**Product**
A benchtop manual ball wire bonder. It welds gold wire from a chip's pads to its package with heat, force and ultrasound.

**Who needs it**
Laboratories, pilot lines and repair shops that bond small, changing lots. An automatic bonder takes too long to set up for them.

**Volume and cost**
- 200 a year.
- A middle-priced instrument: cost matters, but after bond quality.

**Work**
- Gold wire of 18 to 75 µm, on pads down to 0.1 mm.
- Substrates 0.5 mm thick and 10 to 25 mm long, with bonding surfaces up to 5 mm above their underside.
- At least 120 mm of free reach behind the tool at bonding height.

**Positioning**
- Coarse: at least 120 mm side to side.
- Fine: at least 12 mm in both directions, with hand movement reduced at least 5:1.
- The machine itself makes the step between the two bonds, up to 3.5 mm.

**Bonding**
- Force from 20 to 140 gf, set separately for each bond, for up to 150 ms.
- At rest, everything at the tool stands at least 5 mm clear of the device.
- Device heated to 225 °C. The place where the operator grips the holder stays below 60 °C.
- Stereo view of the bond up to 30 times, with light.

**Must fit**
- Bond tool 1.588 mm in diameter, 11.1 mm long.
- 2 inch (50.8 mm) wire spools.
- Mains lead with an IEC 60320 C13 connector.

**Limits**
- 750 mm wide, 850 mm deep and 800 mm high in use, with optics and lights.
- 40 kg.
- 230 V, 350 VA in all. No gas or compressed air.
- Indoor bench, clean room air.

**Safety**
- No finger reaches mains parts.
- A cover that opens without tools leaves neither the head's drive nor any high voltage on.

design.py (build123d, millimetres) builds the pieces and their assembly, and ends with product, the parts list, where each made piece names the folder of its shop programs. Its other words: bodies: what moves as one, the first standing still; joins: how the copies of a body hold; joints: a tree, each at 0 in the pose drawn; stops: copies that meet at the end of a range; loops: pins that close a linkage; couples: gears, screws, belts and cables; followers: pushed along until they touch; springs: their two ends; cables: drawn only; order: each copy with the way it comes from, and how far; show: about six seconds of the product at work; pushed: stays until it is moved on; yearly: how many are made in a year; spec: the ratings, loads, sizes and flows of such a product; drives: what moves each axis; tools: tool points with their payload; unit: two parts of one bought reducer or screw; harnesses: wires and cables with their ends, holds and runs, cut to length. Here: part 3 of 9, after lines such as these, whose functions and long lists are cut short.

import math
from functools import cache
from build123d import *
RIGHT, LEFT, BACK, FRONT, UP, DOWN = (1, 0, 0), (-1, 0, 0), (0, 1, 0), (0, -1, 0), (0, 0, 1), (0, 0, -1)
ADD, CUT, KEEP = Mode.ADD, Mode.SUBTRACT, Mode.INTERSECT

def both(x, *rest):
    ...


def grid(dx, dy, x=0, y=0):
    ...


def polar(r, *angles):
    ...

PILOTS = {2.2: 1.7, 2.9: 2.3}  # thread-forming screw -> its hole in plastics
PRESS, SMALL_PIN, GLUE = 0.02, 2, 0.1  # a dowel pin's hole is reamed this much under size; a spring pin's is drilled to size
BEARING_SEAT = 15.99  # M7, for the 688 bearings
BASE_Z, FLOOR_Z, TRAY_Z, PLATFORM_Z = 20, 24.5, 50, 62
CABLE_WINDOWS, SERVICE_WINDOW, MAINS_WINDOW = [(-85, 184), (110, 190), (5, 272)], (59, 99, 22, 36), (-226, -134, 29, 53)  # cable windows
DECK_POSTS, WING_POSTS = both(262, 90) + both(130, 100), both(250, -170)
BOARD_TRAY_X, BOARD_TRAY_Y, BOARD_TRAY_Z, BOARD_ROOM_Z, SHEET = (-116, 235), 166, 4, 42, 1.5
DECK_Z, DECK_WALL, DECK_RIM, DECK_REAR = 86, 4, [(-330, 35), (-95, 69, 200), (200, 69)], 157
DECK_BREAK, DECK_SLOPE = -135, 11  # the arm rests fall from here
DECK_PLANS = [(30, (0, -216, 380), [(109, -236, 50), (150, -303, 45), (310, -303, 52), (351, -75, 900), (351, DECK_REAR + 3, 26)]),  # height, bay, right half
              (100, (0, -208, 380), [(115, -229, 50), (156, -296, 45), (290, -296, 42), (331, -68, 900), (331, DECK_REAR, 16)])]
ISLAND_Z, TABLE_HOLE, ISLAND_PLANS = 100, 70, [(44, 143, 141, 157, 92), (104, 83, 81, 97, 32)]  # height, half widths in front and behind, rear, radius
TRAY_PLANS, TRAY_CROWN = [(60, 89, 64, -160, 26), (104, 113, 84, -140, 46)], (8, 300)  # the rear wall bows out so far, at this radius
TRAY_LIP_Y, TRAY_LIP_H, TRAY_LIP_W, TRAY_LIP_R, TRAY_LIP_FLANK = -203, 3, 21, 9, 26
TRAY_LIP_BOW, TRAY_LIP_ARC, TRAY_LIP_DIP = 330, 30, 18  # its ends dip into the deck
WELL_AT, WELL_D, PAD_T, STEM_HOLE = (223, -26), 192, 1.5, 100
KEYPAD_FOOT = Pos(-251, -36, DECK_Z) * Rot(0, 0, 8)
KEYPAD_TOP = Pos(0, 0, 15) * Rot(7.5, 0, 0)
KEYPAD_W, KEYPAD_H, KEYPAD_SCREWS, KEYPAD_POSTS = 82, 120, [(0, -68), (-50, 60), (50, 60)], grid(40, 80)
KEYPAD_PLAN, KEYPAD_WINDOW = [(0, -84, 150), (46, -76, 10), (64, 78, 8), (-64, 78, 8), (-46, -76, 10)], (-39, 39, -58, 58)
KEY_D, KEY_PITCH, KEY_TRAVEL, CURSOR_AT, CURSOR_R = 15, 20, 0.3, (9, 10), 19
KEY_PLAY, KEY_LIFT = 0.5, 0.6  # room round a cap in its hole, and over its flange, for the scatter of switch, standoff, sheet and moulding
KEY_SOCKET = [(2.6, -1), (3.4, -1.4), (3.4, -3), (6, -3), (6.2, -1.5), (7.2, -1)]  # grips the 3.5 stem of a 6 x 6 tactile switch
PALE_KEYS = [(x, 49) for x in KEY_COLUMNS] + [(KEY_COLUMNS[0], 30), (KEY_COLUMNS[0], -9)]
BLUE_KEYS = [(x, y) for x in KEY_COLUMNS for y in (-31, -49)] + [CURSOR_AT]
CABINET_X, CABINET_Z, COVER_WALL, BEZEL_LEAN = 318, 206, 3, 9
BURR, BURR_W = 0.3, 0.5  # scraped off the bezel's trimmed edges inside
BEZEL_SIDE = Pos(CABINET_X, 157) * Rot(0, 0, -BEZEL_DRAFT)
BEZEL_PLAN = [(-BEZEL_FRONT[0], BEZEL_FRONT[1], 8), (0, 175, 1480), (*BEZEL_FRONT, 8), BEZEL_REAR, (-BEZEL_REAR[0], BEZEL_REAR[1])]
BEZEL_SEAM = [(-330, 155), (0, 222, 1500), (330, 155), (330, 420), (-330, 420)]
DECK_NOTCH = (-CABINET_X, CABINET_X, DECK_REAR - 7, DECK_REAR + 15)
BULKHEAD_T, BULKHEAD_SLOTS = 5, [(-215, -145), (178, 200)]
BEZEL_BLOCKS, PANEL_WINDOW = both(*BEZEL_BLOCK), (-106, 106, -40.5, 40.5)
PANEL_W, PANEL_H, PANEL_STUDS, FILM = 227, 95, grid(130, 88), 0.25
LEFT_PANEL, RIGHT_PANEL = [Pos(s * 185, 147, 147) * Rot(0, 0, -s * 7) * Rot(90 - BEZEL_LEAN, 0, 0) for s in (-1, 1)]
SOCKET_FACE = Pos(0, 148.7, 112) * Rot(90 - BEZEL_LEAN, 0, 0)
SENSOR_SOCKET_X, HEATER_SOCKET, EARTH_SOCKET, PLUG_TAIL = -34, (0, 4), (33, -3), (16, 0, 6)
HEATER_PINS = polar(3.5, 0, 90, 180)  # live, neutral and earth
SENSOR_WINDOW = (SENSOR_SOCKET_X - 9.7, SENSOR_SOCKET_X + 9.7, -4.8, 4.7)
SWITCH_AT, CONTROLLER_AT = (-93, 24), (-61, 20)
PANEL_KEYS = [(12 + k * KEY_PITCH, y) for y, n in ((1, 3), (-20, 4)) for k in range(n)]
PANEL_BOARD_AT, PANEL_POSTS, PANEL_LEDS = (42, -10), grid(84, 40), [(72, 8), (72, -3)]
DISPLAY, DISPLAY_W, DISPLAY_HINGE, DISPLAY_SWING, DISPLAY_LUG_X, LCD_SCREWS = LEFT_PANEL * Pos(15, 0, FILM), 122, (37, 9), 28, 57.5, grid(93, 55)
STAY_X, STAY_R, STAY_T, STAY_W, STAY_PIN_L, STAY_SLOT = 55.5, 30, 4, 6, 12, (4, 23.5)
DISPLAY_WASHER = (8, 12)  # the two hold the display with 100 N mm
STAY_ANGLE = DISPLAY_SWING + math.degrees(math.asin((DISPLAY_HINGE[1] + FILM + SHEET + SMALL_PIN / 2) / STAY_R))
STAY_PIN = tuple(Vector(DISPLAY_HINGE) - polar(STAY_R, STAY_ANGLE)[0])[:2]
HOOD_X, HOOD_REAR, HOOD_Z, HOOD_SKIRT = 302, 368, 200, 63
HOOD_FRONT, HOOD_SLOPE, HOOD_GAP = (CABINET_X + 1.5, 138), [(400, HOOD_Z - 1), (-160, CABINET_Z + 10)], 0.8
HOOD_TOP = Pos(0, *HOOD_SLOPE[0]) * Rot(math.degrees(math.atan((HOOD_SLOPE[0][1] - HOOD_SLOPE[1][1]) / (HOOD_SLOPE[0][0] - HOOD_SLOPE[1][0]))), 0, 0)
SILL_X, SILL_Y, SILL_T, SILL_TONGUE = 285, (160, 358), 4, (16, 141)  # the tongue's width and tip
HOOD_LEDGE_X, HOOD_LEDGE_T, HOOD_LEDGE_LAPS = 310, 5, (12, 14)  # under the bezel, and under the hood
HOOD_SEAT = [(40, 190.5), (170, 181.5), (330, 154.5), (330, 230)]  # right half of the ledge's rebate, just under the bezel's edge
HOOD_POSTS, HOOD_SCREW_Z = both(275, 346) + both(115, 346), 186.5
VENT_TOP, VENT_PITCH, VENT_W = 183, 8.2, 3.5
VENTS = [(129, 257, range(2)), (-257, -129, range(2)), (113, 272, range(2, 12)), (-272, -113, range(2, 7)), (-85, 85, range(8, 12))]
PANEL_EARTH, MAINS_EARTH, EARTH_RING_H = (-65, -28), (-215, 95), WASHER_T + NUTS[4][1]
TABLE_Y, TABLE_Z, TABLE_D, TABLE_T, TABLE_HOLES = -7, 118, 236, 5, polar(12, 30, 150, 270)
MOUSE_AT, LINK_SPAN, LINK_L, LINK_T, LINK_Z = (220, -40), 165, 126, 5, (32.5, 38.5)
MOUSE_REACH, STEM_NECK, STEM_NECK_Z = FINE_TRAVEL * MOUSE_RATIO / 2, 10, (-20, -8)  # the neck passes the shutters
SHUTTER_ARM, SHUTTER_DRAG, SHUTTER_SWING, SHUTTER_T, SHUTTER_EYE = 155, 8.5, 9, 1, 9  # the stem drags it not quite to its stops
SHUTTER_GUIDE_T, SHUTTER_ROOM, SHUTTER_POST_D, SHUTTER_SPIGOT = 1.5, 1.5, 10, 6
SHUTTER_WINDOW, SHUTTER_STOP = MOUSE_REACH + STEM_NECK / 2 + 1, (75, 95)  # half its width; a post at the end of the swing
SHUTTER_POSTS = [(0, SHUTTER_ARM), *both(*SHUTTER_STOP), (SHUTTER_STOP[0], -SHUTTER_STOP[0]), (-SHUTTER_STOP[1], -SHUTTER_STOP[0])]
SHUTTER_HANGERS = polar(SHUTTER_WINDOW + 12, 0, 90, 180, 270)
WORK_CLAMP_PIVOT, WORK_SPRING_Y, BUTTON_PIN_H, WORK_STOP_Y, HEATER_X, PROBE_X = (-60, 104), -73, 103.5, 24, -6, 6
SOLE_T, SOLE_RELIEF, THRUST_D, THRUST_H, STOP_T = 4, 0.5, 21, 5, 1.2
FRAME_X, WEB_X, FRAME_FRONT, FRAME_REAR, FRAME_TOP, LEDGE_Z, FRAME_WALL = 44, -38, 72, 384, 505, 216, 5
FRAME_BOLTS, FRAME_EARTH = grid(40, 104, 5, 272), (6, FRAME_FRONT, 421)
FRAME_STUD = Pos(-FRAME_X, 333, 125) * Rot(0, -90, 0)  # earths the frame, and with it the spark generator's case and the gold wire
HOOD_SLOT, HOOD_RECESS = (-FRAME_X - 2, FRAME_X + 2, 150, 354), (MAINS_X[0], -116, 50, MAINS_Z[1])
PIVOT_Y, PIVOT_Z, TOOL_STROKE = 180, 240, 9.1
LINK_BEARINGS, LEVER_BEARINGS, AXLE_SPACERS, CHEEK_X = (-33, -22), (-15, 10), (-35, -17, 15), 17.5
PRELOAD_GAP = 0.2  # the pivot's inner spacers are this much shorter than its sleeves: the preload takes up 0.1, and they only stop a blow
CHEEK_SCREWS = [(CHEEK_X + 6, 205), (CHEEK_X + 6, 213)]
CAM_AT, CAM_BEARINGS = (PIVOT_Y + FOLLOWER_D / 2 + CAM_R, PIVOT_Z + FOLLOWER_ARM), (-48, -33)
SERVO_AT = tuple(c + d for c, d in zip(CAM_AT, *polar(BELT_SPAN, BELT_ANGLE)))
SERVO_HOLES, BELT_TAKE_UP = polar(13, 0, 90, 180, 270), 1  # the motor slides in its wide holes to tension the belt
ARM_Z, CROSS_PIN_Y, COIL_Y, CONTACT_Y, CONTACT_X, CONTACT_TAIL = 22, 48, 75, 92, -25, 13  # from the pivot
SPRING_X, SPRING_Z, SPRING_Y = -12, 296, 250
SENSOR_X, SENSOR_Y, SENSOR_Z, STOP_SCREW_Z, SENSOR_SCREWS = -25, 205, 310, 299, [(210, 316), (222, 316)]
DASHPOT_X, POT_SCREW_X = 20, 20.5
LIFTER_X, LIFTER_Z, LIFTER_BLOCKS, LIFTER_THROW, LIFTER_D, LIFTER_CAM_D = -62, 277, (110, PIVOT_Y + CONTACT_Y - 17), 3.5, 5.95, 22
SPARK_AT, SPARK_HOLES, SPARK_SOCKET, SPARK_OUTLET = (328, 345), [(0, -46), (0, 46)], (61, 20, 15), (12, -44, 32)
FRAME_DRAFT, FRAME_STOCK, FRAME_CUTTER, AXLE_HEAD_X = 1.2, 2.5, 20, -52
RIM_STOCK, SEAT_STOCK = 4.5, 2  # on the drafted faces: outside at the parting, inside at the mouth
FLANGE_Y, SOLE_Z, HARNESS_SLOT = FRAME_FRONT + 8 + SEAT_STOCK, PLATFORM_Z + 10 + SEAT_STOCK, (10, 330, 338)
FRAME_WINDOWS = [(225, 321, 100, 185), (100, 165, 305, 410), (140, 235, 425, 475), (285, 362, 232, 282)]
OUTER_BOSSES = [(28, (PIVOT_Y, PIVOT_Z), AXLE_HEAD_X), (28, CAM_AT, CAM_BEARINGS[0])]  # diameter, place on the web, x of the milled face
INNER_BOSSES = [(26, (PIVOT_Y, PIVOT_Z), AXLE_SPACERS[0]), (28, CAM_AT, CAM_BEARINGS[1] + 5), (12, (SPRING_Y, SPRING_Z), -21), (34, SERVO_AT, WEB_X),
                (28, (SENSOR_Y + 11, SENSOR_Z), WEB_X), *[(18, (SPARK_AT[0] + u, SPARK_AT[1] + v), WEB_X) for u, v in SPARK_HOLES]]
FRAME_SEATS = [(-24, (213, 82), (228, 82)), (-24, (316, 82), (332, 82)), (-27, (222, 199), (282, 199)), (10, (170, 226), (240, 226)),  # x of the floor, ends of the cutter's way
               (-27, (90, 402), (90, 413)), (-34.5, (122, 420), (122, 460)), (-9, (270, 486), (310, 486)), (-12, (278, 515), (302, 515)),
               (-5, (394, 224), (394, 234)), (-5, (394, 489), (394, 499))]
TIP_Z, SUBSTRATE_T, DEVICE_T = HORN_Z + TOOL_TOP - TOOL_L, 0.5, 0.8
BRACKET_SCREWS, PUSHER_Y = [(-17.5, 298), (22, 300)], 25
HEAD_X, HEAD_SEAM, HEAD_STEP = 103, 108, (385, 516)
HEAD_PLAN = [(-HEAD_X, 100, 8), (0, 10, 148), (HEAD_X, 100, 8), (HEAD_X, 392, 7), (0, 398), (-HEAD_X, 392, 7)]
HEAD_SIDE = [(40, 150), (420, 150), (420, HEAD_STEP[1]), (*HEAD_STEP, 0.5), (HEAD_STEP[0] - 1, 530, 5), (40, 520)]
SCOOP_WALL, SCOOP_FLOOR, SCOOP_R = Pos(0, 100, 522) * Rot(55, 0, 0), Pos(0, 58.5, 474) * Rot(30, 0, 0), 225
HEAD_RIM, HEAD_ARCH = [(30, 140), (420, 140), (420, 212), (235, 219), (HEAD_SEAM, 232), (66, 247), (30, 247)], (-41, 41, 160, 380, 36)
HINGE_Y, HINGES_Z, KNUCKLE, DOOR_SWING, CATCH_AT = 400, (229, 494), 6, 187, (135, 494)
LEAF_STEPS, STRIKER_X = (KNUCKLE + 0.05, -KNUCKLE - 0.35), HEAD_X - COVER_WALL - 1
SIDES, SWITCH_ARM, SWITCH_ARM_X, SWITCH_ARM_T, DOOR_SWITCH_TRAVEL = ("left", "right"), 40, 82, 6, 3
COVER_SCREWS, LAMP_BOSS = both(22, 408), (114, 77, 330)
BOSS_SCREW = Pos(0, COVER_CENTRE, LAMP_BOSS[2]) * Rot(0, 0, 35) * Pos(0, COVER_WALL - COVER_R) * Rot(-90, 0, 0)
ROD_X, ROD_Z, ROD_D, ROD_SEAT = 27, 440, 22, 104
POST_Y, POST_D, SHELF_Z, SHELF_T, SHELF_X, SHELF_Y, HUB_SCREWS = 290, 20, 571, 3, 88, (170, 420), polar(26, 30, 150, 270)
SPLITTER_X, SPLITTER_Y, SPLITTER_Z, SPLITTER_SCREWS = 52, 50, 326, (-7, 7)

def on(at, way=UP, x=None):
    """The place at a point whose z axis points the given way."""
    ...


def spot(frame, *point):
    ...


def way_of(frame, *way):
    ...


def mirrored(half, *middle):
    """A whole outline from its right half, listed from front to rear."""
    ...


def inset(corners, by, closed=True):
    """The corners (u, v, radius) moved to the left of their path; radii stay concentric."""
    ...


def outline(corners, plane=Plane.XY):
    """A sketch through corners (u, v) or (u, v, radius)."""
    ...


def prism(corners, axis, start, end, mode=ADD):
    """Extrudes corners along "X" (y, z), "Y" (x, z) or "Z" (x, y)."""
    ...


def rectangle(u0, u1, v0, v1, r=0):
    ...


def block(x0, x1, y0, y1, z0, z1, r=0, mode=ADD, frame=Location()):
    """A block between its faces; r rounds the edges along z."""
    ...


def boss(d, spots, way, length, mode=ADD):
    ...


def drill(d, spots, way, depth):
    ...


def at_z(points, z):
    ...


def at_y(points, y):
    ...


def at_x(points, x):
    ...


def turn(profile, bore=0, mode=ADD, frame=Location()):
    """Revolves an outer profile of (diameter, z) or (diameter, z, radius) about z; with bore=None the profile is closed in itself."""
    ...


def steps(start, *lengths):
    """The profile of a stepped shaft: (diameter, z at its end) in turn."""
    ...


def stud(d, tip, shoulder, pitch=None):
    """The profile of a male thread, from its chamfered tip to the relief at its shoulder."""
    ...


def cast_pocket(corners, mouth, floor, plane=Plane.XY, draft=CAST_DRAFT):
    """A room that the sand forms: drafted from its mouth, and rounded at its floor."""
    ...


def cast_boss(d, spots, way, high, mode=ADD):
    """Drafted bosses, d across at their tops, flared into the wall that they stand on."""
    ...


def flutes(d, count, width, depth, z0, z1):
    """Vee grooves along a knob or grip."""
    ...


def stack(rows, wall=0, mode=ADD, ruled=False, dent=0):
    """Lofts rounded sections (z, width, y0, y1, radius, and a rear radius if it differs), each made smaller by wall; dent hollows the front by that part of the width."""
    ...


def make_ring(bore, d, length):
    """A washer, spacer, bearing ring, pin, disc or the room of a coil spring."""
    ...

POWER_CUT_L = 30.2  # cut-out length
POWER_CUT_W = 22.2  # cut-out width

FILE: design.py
def make_work_clamp_button():
    with BuildPart() as button:
        turn(steps(95, (4.5, 98), (15, 108)) + [(13, 109)])
        block(-1.6, 1.6, -8, 8, 100.9, 106.1, mode=CUT)
        drill(SMALL_PIN, [(-8, 0, BUTTON_PIN_H)], RIGHT, 16)
    return button.part


def make_work_spring():
    return make_ring(4.8, 6, 12)


def make_work_stop():
    """Its lip holds the rear edge of the device down, and its slot sets it for devices 8 to 28 long"""
    edge = 10 - WORK_STOP_Y
    with BuildPart() as stop:
        block(-9, 9, edge - 1.5, 18, 0, STOP_T, 1)
        block(-9, 9, edge - 1.5, edge, 0, SUBSTRATE_T + 0.02, mode=CUT)
        with BuildSketch():
            SlotCenterPoint((0, 2), (0, 12), 3.4)
        extrude(amount=STOP_T, mode=CUT)
    return stop.part


def make_device():
    with BuildPart() as device:
        block(-10, 10, -10, 10, 0, SUBSTRATE_T)
        block(-3, 3, -2, 4, SUBSTRATE_T, DEVICE_T)
    return device.part


# ---------------------------------------------------------------- deck and keypad

def deck_height(y):
    return DECK_Z - max(DECK_BREAK - y, 0) * math.tan(math.radians(DECK_SLOPE))


def deck_side(drop):
    """The deck seen from the side, its top lowered by drop."""
    return inset([(-330, -30), (200, -30), (200, DECK_Z), (DECK_BREAK, DECK_Z, 120), (-330, deck_height(-330))], drop)


def rim(form):
    """The edges round the faces that look up."""
    tops = form.faces().filter_by(lambda f: f.normal_at().Z > 0.8)
    return ShapeList(e for e in tops.edges() if sum(e in f.edges() for f in tops) == 1)


def deck_body(wall):
    """The deck as a solid form; with a wall, the room under it."""
    with BuildPart() as island:
        loft([outline(inset(mirrored([(front, -240), (side, -60, 200), (side, rear, r)]), 1.52 * wall), Plane.XY.offset(z)).face()
              for z, front, side, rear, r in ISLAND_PLANS], ruled=True)
        prism(inset([(-260, 30), (160, 30), (160, ISLAND_Z), (-112, ISLAND_Z, 200), (-260, 56.5)], wall), "X", -160, 160, KEEP)
        fillet(rim(island).sort_by(Axis.Y)[1:], 7 - wall)
        block(-160, 160, -260, -210, 20, 110, mode=CUT)
        block(-160, 160, -260, 200, 20, 66, mode=CUT)
    with BuildPart() as tray:
        loft([outline(inset([(front, -225), (side, rear, r), (0, rear + TRAY_CROWN[0], TRAY_CROWN[1]), (-side, rear, r), (-front, -225)], -1.1 * wall), Plane.XY.offset(z)).face()
              for z, front, side, rear, r in TRAY_PLANS], ruled=True)
        prism(inset([(-260, 65), (-100, 86), (-100, 120), (-260, 120)], -wall), "X", -130, 130, KEEP)
        fillet(tray.faces().sort_by(Axis.Z)[0].edges().sort_by(Axis.Y)[1:], 8 + wall)
    bow = Pos(0, TRAY_LIP_Y, deck_height(TRAY_LIP_Y) + TRAY_LIP_H - TRAY_LIP_R) * Rot(DECK_SLOPE + TRAY_LIP_DIP, 0, 0) * Pos(0, -TRAY_LIP_BOW)
    start = bow * Rot(0, 0, -TRAY_LIP_ARC / 2) * Pos(0, TRAY_LIP_BOW) * Rot(90 - TRAY_LIP_DIP, 90, 0)
    crest, foot, flank = TRAY_LIP_R - wall, TRAY_LIP_W / 2 - wall / 4, math.radians(TRAY_LIP_FLANK)
    apex = crest / math.cos(flank)
    with BuildPart() as lip:
        ridge = [(foot, -1), (foot, apex - foot * math.tan(flank))]
        revolve(outline([*ridge, (0, apex, crest), *[(-u, v) for u, v in reversed(ridge)]], Plane(start)).face(), Axis(bow.position, way_of(bow, *UP)), TRAY_LIP_ARC)
    with BuildPart() as body:
        loft([outline(inset(mirrored(half, bay), wall), Plane.XY.offset(z)).face() for z, bay, half in DECK_PLANS], ruled=True)
        prism(deck_side(wall), "X", -350, 350, KEEP)
        fillet(rim(body), 6 - wall)
        add(island.part)
        add(tray.part, mode=CUT)
        add(lip.part)
        turn([(WELL_D + 1 + wall / 2, 0, 3 + wall), (WELL_D + 11 + wall / 2, 2 * PAD_T)], mode=CUT, frame=Pos(*WELL_AT, DECK_Z - PAD_T - wall))
    return body.part


def make_deck():
    (x, y), half = MOUSE_AT, STEM_HOLE / 2
    with BuildPart() as deck:
        add(deck_body(0))
        add(deck_body(DECK_WALL), mode=CUT)
        prism([(-330, 0), (200, 0), *DECK_RIM[::-1]], "X", -350, 350, CUT)
        block(*DECK_NOTCH, 50, 90, 3, CUT)
        drill(TABLE_HOLE, [(0, TABLE_Y - 2, 90)], UP, 20)
        block(x - half, x + half, y - half, y + half, 70, 90, 8, CUT)
        block(*KEYPAD_WINDOW, -10, 1, 5, CUT, KEYPAD_FOOT)
        drill(3.4, [spot(KEYPAD_FOOT, *p) for p in KEYPAD_SCREWS], DOWN, 6)
        drill(4.5, at_z(BEZEL_BLOCKS, DECK_Z), DOWN, 6)
    return deck.part


@cache
def make_deck_boss():
    with BuildPart() as post:
        boss(20, [(0, 0, 0)], UP, DECK_Z - DECK_WALL - TRAY_Z)
        drill(6, [(0, 0, 0)], UP, 16)
    return post.part


@cache
def make_wing_boss():
    high = deck_height(WING_POSTS[0][1]) - DECK_WALL / math.cos(math.radians(DECK_SLOPE)) - TRAY_Z
    with BuildPart() as post:
        boss(20, [(0, 0, 0)], UP, high + 5)
        split(bisect_by=Plane(Pos(0, 0, high) * Rot(DECK_SLOPE, 0, 0)), keep=Keep.BOTTOM)
        drill(6, [(0, 0, 0)], UP, 16)
    return post.part


def make_bulkhead():
    """Keeps fingers under the deck away from the mains parts; the cables pass in its slots, and its notches take the tongues of the hood's sills"""
    x, front, low = CABINET_X + 5, DECK_NOTCH[2] - COVER_WALL, PLATFORM_Z + 2
    with BuildPart() as wall:
        prism(rectangle(-x, x, low, DECK_Z - DECK_WALL, 3), "Y", front, front + BULKHEAD_T)
        for x0, x1 in BULKHEAD_SLOTS:
            prism(rectangle(x0, x1, low - 5, low + 3.5, 3), "Y", front, front + BULKHEAD_T, CUT)
        for side in (-1, 1):
            notch = sorted((side * (SILL_X - 0.5), side * (SILL_X + SILL_TONGUE[0] + 0.5)))
            prism(rectangle(*notch, low - 5, PLATFORM_Z + SILL_T + 0.5), "Y", front, front + BULKHEAD_T, CUT)
    return wall.part


def make_mouse_pad():
    (x, y, _), half = Vector(MOUSE_AT) - WELL_AT, STEM_HOLE / 2
    with BuildPart() as pad:
        boss(WELL_D - 1, [(0, 0, 0)], UP, PAD_T)
        block(x - half, x + half, y - half, y + half, 0, PAD_T, 8, CUT)
    return pad.part


@cache
def make_shutter_guide():
    """Three make a pack under the well: each shutter lies between two flat faces, with no step anywhere in its swing"""
    (near, far), tip = (v + 8 for v in SHUTTER_STOP), SHUTTER_ARM + 7
    half = [(near, far, 8), (24, far, 10), (8, tip, 6), (-8, tip, 6), (-24, far, 10), (-near, far, 8)]
    with BuildPart() as guide:
        prism([(near, -near, 8), *half, *[(-y, -x, r) for x, y, r in reversed(half)]], "Z", 0, SHUTTER_GUIDE_T)
        block(-SHUTTER_WINDOW, SHUTTER_WINDOW, -SHUTTER_WINDOW, SHUTTER_WINDOW, 0, SHUTTER_GUIDE_T, SHUTTER_WINDOW - MOUSE_REACH, CUT)
        drill(SHUTTER_SPIGOT + GLUE, at_z(SHUTTER_POSTS + SHUTTER_HANGERS, 0), UP, SHUTTER_GUIDE_T)
    return guide.part


@cache
def make_shutter_post():
    """Four hang the pack under the well. Five space each pair of guides: one is also the shutter's pivot, and two are its stops"""
    with BuildPart() as post:
        turn(steps(-SHUTTER_GUIDE_T, (SHUTTER_SPIGOT, 0), (SHUTTER_POST_D, SHUTTER_ROOM)))
    return post.part


def shutter_point(x, y, angle):
    """A point of the deck's window as the shutter sees it from its pivot, when it has swung by the angle."""
    return spot(Rot(0, 0, -angle), x, y - SHUTTER_ARM)[:2]


@cache
def make_mouse_shutter():
    """The stem swings two of these fans aside, one each way, by the flanks of their slots; the puck covers the gap where the slots cross"""
    reach, neck, lap = MOUSE_REACH, STEM_NECK / 2 + 0.5, SHUTTER_WINDOW + 0.5
    post = Vector(shutter_point(*SHUTTER_STOP, SHUTTER_SWING))
    spread = math.atan2(post.X, -post.Y) - math.asin((SHUTTER_EYE + SHUTTER_POST_D / 2) / post.length)
    apex, shoulder = SHUTTER_EYE / math.sin(spread), shutter_point(lap, lap + 10, -SHUTTER_DRAG)[1]
    fan = [(*shutter_point(lap, -lap - 3, -SHUTTER_SWING), 8), *[((apex - y) * math.tan(spread), y, 10) for y in (shoulder, post.Y + 12)],
           (SHUTTER_EYE + 3, -40, 20), (SHUTTER_EYE, SHUTTER_EYE, SHUTTER_EYE - 1)]
    slot = [shutter_point(reach, -reach - 1, SHUTTER_DRAG), shutter_point(reach, reach + 9, SHUTTER_DRAG)]
    with BuildPart() as shutter:
        prism([(0, -SHUTTER_ARM - lap - 30, 130), *fan, *[(-x, y, r) for x, y, r in reversed(fan)]], "Z", 0, SHUTTER_T)
        prism([(x, y, neck) for x, y, _ in inset(mirrored(slot), -neck)], "Z", 0, SHUTTER_T, CUT)
        Hole(SHUTTER_POST_D / 2 + 0.15)
    return shutter.part


def pod_body(wall):
    with BuildPart() as body:
        loft([outline(inset(KEYPAD_PLAN, by + wall), Plane.XY.offset(z)).face() for z, by in ((0, -2), (30, 2))], ruled=True)
        split(bisect_by=Plane(KEYPAD_TOP).offset(-wall), keep=Keep.BOTTOM)
    return body.part


def make_keypad_pod():
    x, y = KEYPAD_W / 2, KEYPAD_H / 2
    with BuildPart() as room:
        add(pod_body(2))
        block(-x - 2, x + 2, -y - 2, y + 2, -SHEET - 2, 0, 3, CUT, KEYPAD_TOP)
        drill(9, at_z(KEYPAD_SCREWS, 0), UP, 30)
    with BuildPart() as pod:
        add(pod_body(0))
        add(room.part, mode=CUT)
        block(-x - 0.3, x + 0.3, -y - 0.3, y + 0.3, -SHEET, 1, 3, CUT, KEYPAD_TOP)
        block(2 - x, x - 2, 2 - y, y - 2, -40, 0, 3, CUT, KEYPAD_TOP)
        for u, v in KEYPAD_SCREWS:
            drill(4, [(u, v, 0)], UP, 4.6 if v < 0 else 7)
    return pod.part


def cursor_sector(grow):
    """A quarter of the cursor ring, pointing along x."""
    with BuildSketch() as sector:
        Circle(25 + grow)
        Circle(13 - grow, mode=CUT)
        tip = 3 - grow * math.sqrt(2)
        Polygon((tip, 0), (tip + 40, -40), (tip + 40, 40), align=None, mode=KEEP)
        fillet(sector.vertices().filter_by(lambda v: abs(v.Y) > 1), 2.5 + grow)
    return sector.sketch

def keypad_face(z0, z1):
    block(-KEYPAD_W / 2, KEYPAD_W / 2, -KEYPAD_H / 2, KEYPAD_H / 2, z0, z1, 3)
    drill(KEY_D + 2 * KEY_PLAY, at_z(PALE_KEYS + BLUE_KEYS, z0), UP, z1 - z0)
    for angle in range(0, 360, 90):
        extrude(Pos(*CURSOR_AT, z0) * Rot(0, 0, angle) * cursor_sector(KEY_PLAY), z1 - z0, dir=UP, mode=CUT)


def make_keypad_plate():
    with BuildPart() as plate:
        keypad_face(-SHEET, 0)
        drill(4.2, at_z(KEYPAD_POSTS, 0), DOWN, SHEET)
    return plate.part


def make_keypad_overlay():
    with BuildPart() as overlay:
        keypad_face(0, FILM)
    return overlay.part


@cache
def make_key_cap():
    """Moulded: a skirt with a retaining flange, and a socket for the switch's stem."""
    with BuildPart() as cap:
        turn([(0, -1), *KEY_SOCKET, (KEY_D - 4, -1), (KEY_D - 3, -1.5), (KEY_D - 2.8, -3), (KEY_D + 2, -3), (KEY_D + 1.9, -SHEET - KEY_LIFT), (KEY_D + 0.6, -SHEET - KEY_LIFT),
              (KEY_D, 0.3 - SHEET - KEY_LIFT), (KEY_D - 0.1, 0.6), (KEY_D - 2, 1.4), (0, 1.4)], None)
    return cap.part


@cache
def make_cursor_key():
    with BuildPart() as key:
        extrude(Pos(0, 0, -3) * cursor_sector(0), 4.4, taper=1)
        extrude(Pos(0, 0, -3) * cursor_sector(1), 3 - SHEET - KEY_LIFT, taper=1)
        extrude(Pos(0, 0, -3) * cursor_sector(-1.5), 2, taper=1, mode=CUT)
        chamfer(key.faces().filter_by(Axis.Z).sort_by(Axis.Z)[2].edges(), 0.5)
        chamfer(key.faces().filter_by(Axis.Z).sort_by(Axis.Z)[1].inner_wires()[0].edges(), 0.3)
        turn([*KEY_SOCKET, (7.6, -1), (7.6, 0)], frame=Pos(CURSOR_R, 0))
    return key.part


@cache
def make_key_switch():
    with BuildPart() as switch:
        block(-3, 3, -3, 3, 0, 3.5)
        turn(steps(2 - KEY_TRAVEL, (4.6, 3), (3.6, 3.5)), mode=CUT)
    return switch.part


@cache
def make_key_stem():
    with BuildPart() as stem:
        turn(steps(2, (4.5, 3), (3.5, 6.5)) + [(2.5, 7)])
    return stem.part


# ---------------------------------------------------------------- bezel, panels and hood

def panel_recess(wall, side):
    """Its walls have draft, and the one toward the machine's middle is a wide bevel."""
    x, y, top = PANEL_W / 2 + 0.5, PANEL_H / 2 + 0.5, 21
    left, right = (4, 28)[::-side]
    with BuildPart() as recess:
        prism(inset([(-x, -SHEET), (x, -SHEET), (x + right, top), (-x - left, top)], -wall), "Y", -y - 10, y + 10)
        prism(inset(mirrored([(y, -SHEET), (y + 2.5, top)]), -wall), "X", -x - 50, x + 50, KEEP)
        if wall:
            fillet(recess.edges().filter_by(lambda e: e.center().Z < top), wall + 1)
    return recess.part


def socket_recess(wall):
    with BuildPart() as recess:
        extrude(outline(inset(rectangle(-47, 47, -16, 16, 4), -wall), Plane.XY.offset(-max(0.2, wall))), 15, dir=UP, taper=-3)
        fillet(recess.edges().group_by(Axis.Z)[0], 1 + wall)
    return recess.part


def bezel_body(wall, low=DECK_Z):
    high, lean = CABINET_Z - low - wall, Vector(way_of(Rot(-BEZEL_LEAN, 0, 0), *UP)) / math.cos(math.radians(BEZEL_LEAN))
    recesses = [LEFT_PANEL * panel_recess(wall, -1), RIGHT_PANEL * panel_recess(wall, 1), SOCKET_FACE * socket_recess(wall)]
    with BuildPart() as body:
        extrude(outline(inset(BEZEL_PLAN, wall), Plane(Pos(lean * (low - DECK_Z) + (0, 0, DECK_Z)))), high * lean.length, dir=lean.normalized())
        fillet(body.edges().group_by(Axis.Z)[-1], 5.5 - wall)
        add(recesses, mode=CUT)
    return body.part


def bezel_windows():
    """The openings behind the panels and for the sensor's socket, seen from the front."""
    return [[(*spot(frame, u, v, -depth)[::2], r) for u, v, r in rectangle(*window, radius)]
            for frame, window, depth, radius in ((LEFT_PANEL, PANEL_WINDOW, 3, 3), (RIGHT_PANEL, PANEL_WINDOW, 3, 3), (SOCKET_FACE, SENSOR_WINDOW, 2, 1))]


def make_bezel():
    with BuildPart() as bezel:
        add(bezel_body(0))
        add(bezel_body(COVER_WALL), mode=CUT)
        prism(BEZEL_SEAM, "Z", 50, 220, CUT)
        chamfer([bezel.edges().sort_by_distance(at)[0] for at in both(*spot(BEZEL_SIDE, -COVER_WALL, 1, 150))], BURR)
        for panel in (LEFT_PANEL, RIGHT_PANEL):
            block(*[v + math.copysign(BURR_W, v) for v in PANEL_WINDOW], -6, BURR - SHEET - COVER_WALL, 3, CUT, panel)
            drill(3.4, [spot(panel, *p) for p in PANEL_STUDS], way_of(panel, *DOWN), 6)
        for corners in bezel_windows():
            prism(corners, "Y", 100, 200, CUT)
        for d, at in ((12.2, HEATER_SOCKET), (7.2, EARTH_SOCKET)):
            drill(d, [spot(SOCKET_FACE, *at)], way_of(SOCKET_FACE, *DOWN), 5)
    return bezel.part


@cache
def make_bezel_block():
    with BuildPart() as piece:
        block(-10, 10, -7, 7, 0, 10)
        Hole(2.5)
    return piece.part


def left_face(z0, z1, play):
    x, y = SWITCH_AT
    block(-PANEL_W / 2, PANEL_W / 2, -PANEL_H / 2, PANEL_H / 2, z0, z1, 2)
    block(x - POWER_CUT_W / 2, x + POWER_CUT_W / 2, y - POWER_CUT_L / 2 - play, y + POWER_CUT_L / 2 + play, z0, z1, mode=CUT)
    display = LEFT_PANEL.inverse() * DISPLAY
    block(-25, 25, 18, 26, -SHEET - FILM, 0, 3, CUT, display)  # for the display's flat cable
    for x in (-STAY_X, STAY_X):
        block(x - STAY_T / 2 - 0.5, x + STAY_T / 2 + 0.5, *STAY_SLOT, -SHEET - FILM, 0, 1, CUT, display)
    drill(3.4, [spot(display, *p) for p in both(DISPLAY_LUG_X, DISPLAY_HINGE[0] - 1)], DOWN, SHEET + FILM)


def right_face(z0, z1, play):
    x, y = CONTROLLER_AT
    block(-PANEL_W / 2, PANEL_W / 2, -PANEL_H / 2, PANEL_H / 2, z0, z1, 2)
    block(x - 22.5, x + 22.5, y - 11.1 - play, y + 11.1 + play, z0, z1, mode=CUT)  # 1/32 DIN
    drill(KEY_D + 2 * KEY_PLAY, at_z(PANEL_KEYS, z0), UP, z1 - z0)
    drill(3.2, at_z(PANEL_LEDS, z0), UP, z1 - z0)


def make_left_panel():
    with BuildPart() as panel:
        left_face(-SHEET, 0, 0)
        drill(3, at_z(PANEL_STUDS, 0), DOWN, SHEET)
        drill(4, at_z([PANEL_EARTH], 0), DOWN, SHEET)
    return panel.part


def make_left_overlay():
    with BuildPart() as overlay:
        left_face(0, FILM, 0.6)
    return overlay.part


def make_right_panel():
    with BuildPart() as panel:
        right_face(-SHEET, 0, 0)
        drill(3, at_z(PANEL_STUDS, 0), DOWN, SHEET)
        drill(4, at_z([PANEL_EARTH], 0), DOWN, SHEET)
        drill(4.2, at_z([Vector(PANEL_BOARD_AT) + p for p in PANEL_POSTS], 0), DOWN, SHEET)
    return panel.part


def make_right_overlay():
    with BuildPart() as overlay:
        right_face(0, FILM, 1)
    return overlay.part


@cache
def make_panel_lamp():
    with BuildPart() as lamp:
        turn(steps(0, (4.5, 5)) + [(3, 5), (3, 9, 1)])
    return lamp.part


def snap_body(x, y, depth, panel):
    """What lies behind the rim of a snap-in unit: its case and two barbs."""
    block(-x, x, -y, y, -depth, 0)
    prism(mirrored([(y - 0.1, -panel - 5), (y + 0.6, -panel - 0.05), (y - 0.1, -panel - 0.05)]), "X", -3, 3)


def make_temperature_controller():
    with BuildPart() as controller:
        stack([(0, 68, -16, 16, 3), (5, 63, -13.5, 13.5, 3)], ruled=True)
        snap_body(22.4, 11, 95, SHEET + FILM)
        block(-19, 19, -6, 9, 4, 5, mode=CUT)
        boss(6, both(25, -6, 5) + both(25, 5, 5), UP, 0.8)
        drill(3, [(5 * k - 17.5, 0, -95) for k in range(8)], UP, 8)  # screw terminals
    return controller.part


def make_controller_window():
    with BuildPart() as window:
        block(-19, 19, -6, 9, 4, 5)
    return window.part


def make_sensor_socket():
    with BuildPart() as socket:
        block(-11, 11, -6.5, 6.5, 0, 2, 1)
        snap_body(9, 4.5, 16, COVER_WALL)
        for x in (-4, 4):
            block(x - 1.4, x + 1.4, -0.4, 0.4, -10, 2, mode=CUT)
            drill(2, [(x, 0, -16)], UP, 4)
    return socket.part


def round_socket(d, pins):
    with BuildPart() as socket:
        turn(steps(-14, (d, 0), (d + 5, 2), (d + 2, 6)))
        drill(d - 3, [(0, 0, 6)], DOWN, 9)
        boss(1.5, at_z(pins, -14), DOWN, 4)
    return socket.part


def make_heater_socket():
    return round_socket(12, HEATER_PINS)


def make_earth_socket():
    return round_socket(7, [(0, 0)])


def angled_plug(d):
    """Its cable leaves along x."""
    with BuildPart() as plug:
        turn(steps(-8, (d - 3, 0), (d + 3, 11)) + [(d, 13)])
        turn([(8, 0), (6, PLUG_TAIL[0])], frame=on((0, *PLUG_TAIL[1:]), RIGHT))
    return plug.part


def make_heater_plug():
    """A bayonet ring locks it on the socket."""
    with BuildPart() as plug:
        turn(steps(-3.5, (17, 1)), 14.1)
        flutes(17, 24, 0.8, 0.4, -3.5, 1)
        add(angled_plug(12))
    return plug.part


def make_earth_plug():
    return angled_plug(7)


def make_sensor_plug():
    with BuildPart() as plug:
        prism(mirrored([(8, 0), (8, 13), (4, 19)]), "Y", -4, 4)
        for x in (-4, 4):
            block(x - 1.4, x + 1.4, -0.4, 0.4, -11, 0)
    return plug.part


def make_display_case():
    """Two curved stays pass through the panel; their cross pins end the tilt."""
    (y, z), x = DISPLAY_HINGE, DISPLAY_W / 2
    with BuildPart() as case:
        prism([(-35, 0), (y - 7, 0), (y - 7, 16), (-29, 16), (-29, 17), (-35, 17, 4)], "X", -x, x)
        prism([(y - 8, 1), (y + 6, 1, 6), (y + 6, 17, 6), (y - 8, 17)], "X", 4 - DISPLAY_LUG_X, DISPLAY_LUG_X - 4)
        with BuildSketch(*[Plane.YZ.shift_origin((0, y, z)).offset(side * STAY_X) for side in (-1, 1)]):
            Circle(STAY_R + STAY_W / 2)
            Circle(STAY_R - STAY_W / 2, mode=CUT)
            Polygon((0, 0), *polar(-2 * STAY_R, 10, STAY_ANGLE + 6), align=None, mode=KEEP)
        extrude(amount=STAY_T / 2, both=True)
        drill(SMALL_PIN, [(-x, *STAY_PIN)], RIGHT, DISPLAY_W)
        block(-50, 50, -31, 31, 0, 6.9, mode=CUT)
        block(-49, 49, -20.5, 20.5, 0, 14.8, mode=CUT)
        block(-39, 39, -13, 13, 0, 16, 1, CUT)
        drill(PILOTS[2.2], at_z(LCD_SCREWS, 6.9), UP, 6.5)
        for side in (-1, 1):
            boss(DISPLAY_WASHER[0] - 0.2, [(side * (DISPLAY_LUG_X - 4), y, z)], (side, 0, 0), 0.3)
            drill(3.1, [(side * DISPLAY_LUG_X, y, z)], (-side, 0, 0), 14)
    return case.part


def make_display_face():
    with BuildPart() as face:
        block(0.5 - DISPLAY_W / 2, DISPLAY_W / 2 - 0.5, -28.5, 28.5, 0, 0.5, 1)
        block(-38, 38, -12.5, 12.5, 0, 0.5, 1, CUT)
    return face.part


@cache
def make_display_lug():
    z = DISPLAY_HINGE[1]
    with BuildPart() as lug:
        prism([(-6, 0), (6, 0), (6, z + 6, 5.5), (-6, z + 6, 5.5)], "X", -3.5, 3.5)
        drill(3, [(-3.5, 0, z)], RIGHT, 7)
        drill(PILOTS[2.9], [(0, -1, 0)], UP, 6)
    return lug.part


def make_lcd_module():
    with BuildPart() as lcd:
        block(-49, 49, -30, 30, -1.6, 0)
        block(-48.4, 48.4, -19.75, 19.75, 0, 7.6)
        drill(3, at_z(LCD_SCREWS, 0), DOWN, 1.6)
    return lcd.part


def hood_body(wall, reach=0):
    """With reach, the form runs on to the front and downward."""
    with BuildPart() as bulge:
        prism(inset([(-100, 340), (100, 340), (96, 392, 8), (0, 402, 800), (-96, 392, 8)], wall), "Z", 100, 220)
        prism(inset([(330, 115), (HOOD_REAR - 8, 115), (410, 172), (410, HOOD_Z - 7), (330, HOOD_Z - 6)], wall), "X", -110, 110, KEEP)
        fillet(bulge.edges().filter_by(lambda e: e.center().Y > 355 and e.center().Z > 125 and abs((e % 0.5).Z) < 0.99), 4.5 - wall)
    with BuildPart() as body:
        front, rear = Vector(HOOD_FRONT), Vector(HOOD_X, HOOD_REAR)
        prism(inset(mirrored([tuple(front + (front - rear).normalized() * reach)[:2], (HOOD_X, HOOD_REAR, 7)]), wall), "Z", 40 - reach, 220)
        prism(inset([(-160, -300), (400, -300), *HOOD_SLOPE], wall), "X", -360, 360, KEEP)
        fillet(body.faces().sort_by(Axis.Z)[-1].edges().sort_by(Axis.Y)[1:], 4.5 - wall)
        add(bulge.part)
    return body.part


def make_hood():
    with BuildPart() as hood:
        add(hood_body(0))
        add(hood_body(COVER_WALL), mode=CUT)
        prism(inset(BEZEL_SEAM, HOOD_GAP), "Z", HOOD_SKIRT, 220, KEEP)
        block(*HOOD_SLOT, 190, 220, 3, CUT)
        prism(rectangle(*HOOD_RECESS, 3), "Y", 360, 372, CUT)
        with BuildSketch(Plane.XZ.offset(-HOOD_REAR - 1)):
            for x0, x1, rows in VENTS:
                with Locations(*[((x0 + x1) / 2, VENT_TOP - row * VENT_PITCH) for row in rows]):
                    SlotOverall(x1 - x0, VENT_W)
        extrude(amount=COVER_WALL + 2, mode=CUT)
        drill(11, [(x, HOOD_REAR, HOOD_SCREW_Z) for x, _ in HOOD_POSTS], FRONT, COVER_WALL)
    return hood.part


@cache
def make_hood_sill():
    """The hood's side stands on the base by it, and its tongue slides under the deck's bulkhead, which holds the side down and in"""
    width, tip = SILL_TONGUE
    with BuildPart() as sill:
        wall = inset([HOOD_FRONT, (HOOD_X, HOOD_REAR)], COVER_WALL, closed=False)
        prism([(SILL_X, HOOD_FRONT[1]), *wall, (SILL_X, HOOD_REAR)], "Z", -SILL_T / 2, SILL_T / 2)
        block(SILL_X, CABINET_X, *SILL_Y, -SILL_T, SILL_T, mode=KEEP)
        prism([(SILL_X, tip, 5), (SILL_X + width, tip, 5), (SILL_X + width, SILL_Y[0]), (SILL_X, SILL_Y[0])], "Z", -SILL_T / 2, SILL_T / 2)
    return sill.part


def make_hood_ledge():
    """Glued under the bezel's rear edge: it carries the hood's front edge and shuts the seam"""
    top, (front, rear), side = CABINET_Z - COVER_WALL - 2 * GLUE, HOOD_LEDGE_LAPS, FRAME_X + 5
    seat = [(x, y - HOOD_TOP.position.Y) for x, y in mirrored(HOOD_SEAT)]
    with BuildPart() as ledge:
        prism(inset(BEZEL_SEAM, -front)[:3] + inset(BEZEL_SEAM, rear)[2::-1], "Z", top - HOOD_LEDGE_T, top)
        block(-HOOD_LEDGE_X, HOOD_LEDGE_X, 100, 250, 0, top, mode=KEEP)
        block(-side, side, 191, 250, 0, top, 3, CUT)
        extrude(outline(seat, Plane(HOOD_TOP).offset(-COVER_WALL)), COVER_WALL, dir=UP, mode=CUT)
    return ledge.part


@cache
def make_hood_boss():
    with BuildPart() as cup:
        turn([(16, 0), (16, 13), (11, 13), (11, 4)], 4.5)
    return cup.part


@cache
def make_hood_post():
    """Takes a screw of the hood"""
    high = HOOD_SCREW_Z - PLATFORM_Z
    with BuildPart() as post:
        block(-6, 6, -6, 6, 0, high + 7)
        drill(6, [(0, 0, 0)], UP, 15)
        drill(4, [(0, 6, high)], FRONT, 12)
    return post.part


# ---------------------------------------------------------------- head covers

@cache
def head_body(wall):
    with BuildPart() as body:
        prism(inset(HEAD_SIDE, wall), "X", wall - HEAD_X, HEAD_X - wall)
        fillet(body.edges().filter_by(lambda e: e.center().Z > 515 and e.length > 250), 6 - wall)
        prism(inset(HEAD_PLAN, wall), "Z", 150, 540, KEEP)
    return body.part


def cover_body(wall):
    """The head's front, with a scoop under the spool, a sunken field on each leg and a raised collar round each rod."""
    edge = 0.35 * wall
    with BuildPart() as fields:
        prism(inset(HEAD_PLAN, -1), "Z", 240, 330)
        prism(inset([(60, 253.5), (105, 255), (105, 315), (60, 316.5)], -edge), "X", -110, 110, KEEP)
        prism(inset(HEAD_PLAN, wall + 1), "Z", 240, 330, CUT)
        prism(inset(mirrored([(53, 50), (45, 75)]), edge), "Z", 240, 330, CUT)
        prism(inset(mirrored([(124, 50), (86, 100)]), -edge), "Z", 240, 330, KEEP)
    with BuildPart() as scoop:
        boss(2 * (SCOOP_R + wall), [spot(SCOOP_FLOOR, 0, -20, SCOOP_R)], way_of(SCOOP_FLOOR, *BACK), 120)
        block(-110, 110, -100, 20, -wall, 60, mode=KEEP, frame=SCOOP_WALL)
    with BuildPart() as body:
        add(head_body(wall))
        add([fields.part, scoop.part], mode=CUT)
        for at in both(ROD_X, 57 + wall, ROD_Z):
            turn([(31 - wall, 0), (47 - wall, 12)], frame=on(at, BACK))
    return body.part


def make_front_cover():
    x, y, z = LAMP_BOSS
    with BuildPart() as cover:
        add(cover_body(0))
        add(cover_body(COVER_WALL), mode=CUT)
        prism(HEAD_RIM, "X", -110, 110, CUT)
        block(-110, 110, 40, HEAD_SEAM - 0.5, 200, 540, mode=KEEP)
        prism(rectangle(*HEAD_ARCH), "Y", 40, 80, CUT)
        drill(ROD_D + 3, both(ROD_X, 50, ROD_Z), BACK, 25)
        drill(6, [(x - 18, y, z)], BACK, 26)
        drill(7, [(LIFTER_X, 50, LIFTER_Z)], BACK, 35)
        drill(3.2, [spot(BOSS_SCREW, 0, 0, 1)], way_of(BOSS_SCREW, *DOWN), 5)
    return cover.part


def make_cover_bar():
    """Glued behind the front cover, it takes the two screws from the frame"""
    x, z = COVER_SCREWS[1]
    with BuildPart() as bar:
        prism(inset(HEAD_PLAN, COVER_WALL + GLUE / 2), "Z", z - 6, z + 6)
        block(-x - 7, x + 7, 0, FRAME_FRONT, z - 6, z + 6, mode=KEEP)
        drill(5, at_y(COVER_SCREWS, FRAME_FRONT), FRONT, 12)
    return bar.part


def make_lamp_boss():
    """Carries the gooseneck, and leads its wires into the head."""
    x, y, z = LAMP_BOSS
    with BuildPart() as horn:
        turn([(7, -38), (17, -20), (21, 0)], frame=on(LAMP_BOSS, RIGHT))
        prism([(x - 34, y), (x - 12, y), (x - 12, y + 26), (x - 34, y + 26)], "Z", z - 6, z + 6)
        add(head_body(0), mode=CUT)
        drill(13, [LAMP_BOSS], LEFT, 10)
        drill(6, [LAMP_BOSS], LEFT, 21.5)
        drill(6.4, [(x - 18, y, z)], BACK, 26)
        drill(PILOTS[2.9], [BOSS_SCREW.position], way_of(BOSS_SCREW, *DOWN), 11)
    return horn.part


def hinge_notch(z):
    return rectangle(-4.5, 4.5, z - 11, z + 11, 1.5)


@cache
def make_right_door():
    with BuildPart() as door:
        add(head_body(0))
        add(head_body(COVER_WALL), mode=CUT)
        prism(HEAD_RIM, "X", -110, 110, CUT)
        block(1, 110, HEAD_SEAM + 0.5, 410, 200, 540, mode=KEEP)
        drill(POST_D + 4, [(0, POST_Y, 510)], UP, 30)
        for z in HINGES_Z:
            prism(hinge_notch(z), "Y", 390, 410, CUT)
    return door.part


def make_left_door():
    with BuildPart() as door:
        add(mirror(make_right_door(), Plane.YZ, mode=Mode.PRIVATE))
    return door.part


@cache
def make_hinge_eye():
    with BuildPart() as eye:
        block(-3.5, 3.5, FRAME_REAR - HINGE_Y, 0, -KNUCKLE / 2, KNUCKLE / 2)
        Cylinder(3.5, KNUCKLE)
        Hole((3 - PRESS) / 2)
        drill(3, [(0, FRAME_REAR - HINGE_Y, 0)], BACK, 10)
    return eye.part


@cache
def make_hinge_leaf():
    """Its plate lies on the inside of the door's rear wall."""
    (x, side, _), (_, middle, _) = inset(HEAD_PLAN, COVER_WALL)[3:5]
    root, near, far = [(u, middle + (side - middle) * u / x - HINGE_Y) for u in (3, 5, 36)]
    with BuildPart() as leaf:
        prism([(near[0], -10), (far[0], -10), far, near], "Z", -8, 8)
        prism([(-3, 0), (-3, -10, 3), (near[0], -10), near, (*root, 1.5), (3, 0)], "Z", -KNUCKLE / 2, KNUCKLE / 2)
        Cylinder(3, KNUCKLE)
        Hole(1.6)
    return leaf.part


def make_striker():
    return make_ring(0, 16, 1)


@cache
def make_catch_post():
    length = STRIKER_X - FRAME_X
    with BuildPart() as post:
        turn(stud(5, -8, 0) + steps(0, (10, length)))
        drill(6.1, [(0, 0, length)], DOWN, 3)
    return post.part


@cache
def make_switch_arm():
    """Carries a door's interlock switch on the catch post"""
    with BuildPart() as arm:
        block(-SWITCH_ARM - 11, 11, -11, 11, 0, SWITCH_ARM_T, 5)
        Hole(6.1)
        drill(10.1, [(-SWITCH_ARM, 0, 0)], UP, SWITCH_ARM_T)
        drill(3, [(-SWITCH_ARM, 0, SWITCH_ARM_T / 2)], LEFT, 11)
    return arm.part


@cache
def make_door_switch():
    with BuildPart() as switch:
        block(-10, 10, -8, 8, -22, 0, 1)
        boss(12, [(0, 0, 0)], UP, 12)
        turn(steps(-10, (8.1, DOOR_SWITCH_TRAVEL - 6), (6.1, 12)), mode=CUT)
        for x, y in grid(12, 8):
            block(x - 1.4, x + 1.4, y - 0.25, y + 0.25, -27, -22)
    return switch.part


@cache
def make_door_switch_plunger():
    tip = HEAD_X - COVER_WALL - SWITCH_ARM_X
    with BuildPart() as plunger:
        turn(steps(-9, (8, -6), (6, tip - 1)) + [(3, tip)])
    return plunger.part


# ---------------------------------------------------------------- head frame and Z drive

@cache
def frame_casting():
    """A web on the left with drafted flanges to the right."""
    side, web, top, rear = FRAME_X + FRAME_STOCK, WEB_X - 1, FRAME_TOP - 2.5, FRAME_REAR - 4
    sole, face, back, roof = PLATFORM_Z - RIM_STOCK, FRAME_FRONT - RIM_STOCK, FRAME_REAR + RIM_STOCK, FRAME_TOP + RIM_STOCK
    under, ledge, seat = LEDGE_Z - 7 - SEAT_STOCK, LEDGE_Z + SEAT_STOCK, ROD_SEAT + 8 + SEAT_STOCK
    shape = [(195, sole, 5), (351, sole, 5), (351, under, 3), (back, under, 6), (back, roof, 6), (110, roof, 10),
             (face, 463, 10), (face, 250, 6), (135, 250, 20), (168, under, 6), (195, under, 3)]
    lugs = [p for y, root, tip, low in ((POST_Y, 22, 12, FRAME_TOP - 9 - SEAT_STOCK), (CATCH_AT[0], 7, 7, CATCH_AT[1] - 7))
            for p in ((y + root, top, 5), (y + tip, low, 3), (y - tip, low, 3), (y - root, top, 5))]
    rod_block = [(FLANGE_Y, ROD_Z + 15, 5), (seat, ROD_Z + 15, 3), (seat, ROD_Z - 15, 3), (FLANGE_Y, ROD_Z - 15, 5)]
    head = [(50, 190, 6), (178, 190, 6), (178, ledge, 3), (rear, ledge, 6), (rear, top, 5), *lugs, (113, top, 6), (FLANGE_Y, 468, 6), *rod_block, (FLANGE_Y, 284, 3), (50, 284, 6)]
    rooms = [cast_pocket(p, side, web, Plane.YZ, FRAME_DRAFT) for p in (head, rectangle(201, 345, SOLE_Z, under, 6))]
    with BuildPart() as casting:
        extrude(outline(shape, Plane.YZ.offset(-side)), 2 * side, taper=FRAME_DRAFT)
        add(rooms, mode=CUT)
        for window in FRAME_WINDOWS:
            extrude(outline(rectangle(*window, 15), Plane.YZ.offset(-side)), side + web, taper=-5, mode=CUT)
        for bosses, root, way in ((OUTER_BOSSES, -side, LEFT), (INNER_BOSSES, web, RIGHT)):
            for d, at, x in bosses:
                cast_boss(d, [(root, *at)], way, abs(x - root) + FRAME_STOCK)
    return casting.part


def make_head_frame():
    t, side = FRAME_WALL, FRAME_X + FRAME_STOCK
    with BuildPart() as skin:
        block(AXLE_HEAD_X - FRAME_STOCK - 1, -FRAME_X, 0, 400, 0, 520)
        for d, at, x in OUTER_BOSSES:
            drill(d - 4, [(x, *at)], RIGHT, 10)
    with BuildPart() as frame:
        add(frame_casting())
        add(skin.part, mode=CUT)
        block(AXLE_HEAD_X, FRAME_X, FRAME_FRONT, 400, PLATFORM_Z, 520, mode=KEEP)
        for d, at, x in INNER_BOSSES:
            drill(d + 4, [(x, *at)], RIGHT, FRAME_STOCK)
        for x, (y0, z0), (y1, z1) in FRAME_SEATS:
            with BuildSketch(Plane.YZ.offset(x)):
                SlotCenterPoint(((y0 + y1) / 2, (z0 + z1) / 2), (y1, z1), FRAME_CUTTER)
            extrude(amount=side - x, dir=RIGHT, mode=CUT)
        drill(9, at_z(FRAME_BOLTS, PLATFORM_Z), UP, 10)
        block(HARNESS_SLOT[0], side, *HARNESS_SLOT[1:], LEDGE_Z - 16, LEDGE_Z + 10, mode=CUT)  # passes the harnesses, but no finger
        drill(24, at_z(CABLE_WINDOWS[2:3], PLATFORM_Z), UP, 15)
        drill(8, [(AXLE_HEAD_X, PIVOT_Y, PIVOT_Z)], RIGHT, 20)
        drill(14, [(-50, PIVOT_Y + CONTACT_Y, PIVOT_Z + ARM_Z + 1.5)], RIGHT, 25)
        drill(BEARING_SEAT, [(CAM_BEARINGS[0], *CAM_AT)], RIGHT, CAM_BEARINGS[1] + 5 - CAM_BEARINGS[0])
        drill(18 + BELT_TAKE_UP, [(WEB_X, *SERVO_AT)], LEFT, 6)
        drill(3.2 + BELT_TAKE_UP, [(WEB_X, SERVO_AT[0] + u, SERVO_AT[1] + v) for u, v in SERVO_HOLES], LEFT, 6)
        drill(3.4, at_x(SENSOR_SCREWS, WEB_X), LEFT, 6)
        drill(4, [(WEB_X, y + 5, LIFTER_Z + v) for y in LIFTER_BLOCKS for v in (-9, 9)] + [(WEB_X, SPARK_AT[0] + u, SPARK_AT[1] + v) for u, v in SPARK_HOLES], LEFT, 6)
        drill(4, [(-21, SPRING_Y, SPRING_Z)], LEFT, 11)
        drill(4, at_z(CHEEK_SCREWS, LEDGE_Z), DOWN, 14)
        drill(32.25, [(0, PIVOT_Y + COIL_Y, LEDGE_Z - 7)], UP, 12)
        drill(3, both(POT_SCREW_X, PIVOT_Y + COIL_Y, LEDGE_Z - 7), UP, 12)
        drill(4.5, [(DASHPOT_X, PIVOT_Y + CROSS_PIN_Y, LEDGE_Z)], DOWN, 7)
        drill(4, at_y(BRACKET_SCREWS + [(x, SPLITTER_Z) for x in SPLITTER_SCREWS], FRAME_FRONT), BACK, 12)
        drill(4.5, at_y(COVER_SCREWS, FRAME_FRONT), BACK, 8)
        drill(3, [FRAME_EARTH], BACK, 9)
        drill(4.5, [FRAME_STUD.position], RIGHT, FRAME_WALL)
        drill(ROD_D, both(ROD_X, FRAME_FRONT, ROD_Z), BACK, ROD_SEAT - FRAME_FRONT)
        drill(9, both(ROD_X, ROD_SEAT, ROD_Z), BACK, 8)
        drill(9, [(0, POST_Y, FRAME_TOP)], DOWN, 18)
        drill(3.4, [(0, FRAME_REAR, z) for z in HINGES_Z], FRONT, t)
        for side in (-1, 1):
            drill(5, [(side * FRAME_X, *CATCH_AT)], (-side, 0, 0), 12)
    return frame.part


def make_pivot_axle():
    """The inner rings slide on it and stay clear of the spacers between them, so that the wave washer's 30 N pass through the balls of all four bearings."""
    with BuildPart() as axle:
        turn(steps(AXLE_HEAD_X - 3, (12, AXLE_HEAD_X), (8.04, AXLE_SPACERS[0] - 1)) + steps(AXLE_SPACERS[0], (7.99, CHEEK_X + 11)) + [(7, CHEEK_X + 12)])
    return axle.part


def make_axle_spacer():
    return make_ring(8.1, 10.5, 2)


def bearing_sleeve(seats):
    """Bonded into the bore, it is the shoulder for both outer rings."""
    return make_ring(14, BEARING_SEAT - 0.04, seats[1] - seats[0] - 5)


def make_cam_sleeve():
    return bearing_sleeve(CAM_BEARINGS)

def bearing_spacer(seats, short=0):
    """Lies between the inner rings of two bearings 688."""
    return make_ring(8.1, 10.5, seats[1] - seats[0] - 5 - short)


def make_cam_spacer():
    return bearing_spacer(CAM_BEARINGS)


def make_link_spacer():
    return bearing_spacer(LINK_BEARINGS, PRELOAD_GAP)


def make_lever_spacer():
    return bearing_spacer(LEVER_BEARINGS, PRELOAD_GAP)


def make_link_sleeve():
    return bearing_sleeve(LINK_BEARINGS)


def make_lever_sleeve():
    return bearing_sleeve(LEVER_BEARINGS)


def make_pivot_cheek():
    foot = LEDGE_Z - PIVOT_Z
    with BuildPart() as cheek:
        prism([(-11, -10, 4), (0, foot), (38, foot), (38, foot + 10), (17, foot + 10, 3), (11, 11, 8), (-11, 11, 8)], "X", CHEEK_X, CHEEK_X + 12)
        drill(8, [(CHEEK_X, 0, 0)], RIGHT, 12)
        drill(4.5, [(x, y - PIVOT_Y, foot) for x, y in CHEEK_SCREWS], UP, 10)
    return cheek.part


def bearing_hub(seats):
    """A hub along x, bored through for two bearings 688 and the sleeve between them."""
    boss(24, [(seats[0], 0, 0)], RIGHT, seats[1] + 5 - seats[0])
    drill(BEARING_SEAT, [(seats[0], 0, 0)], RIGHT, seats[1] + 5 - seats[0])
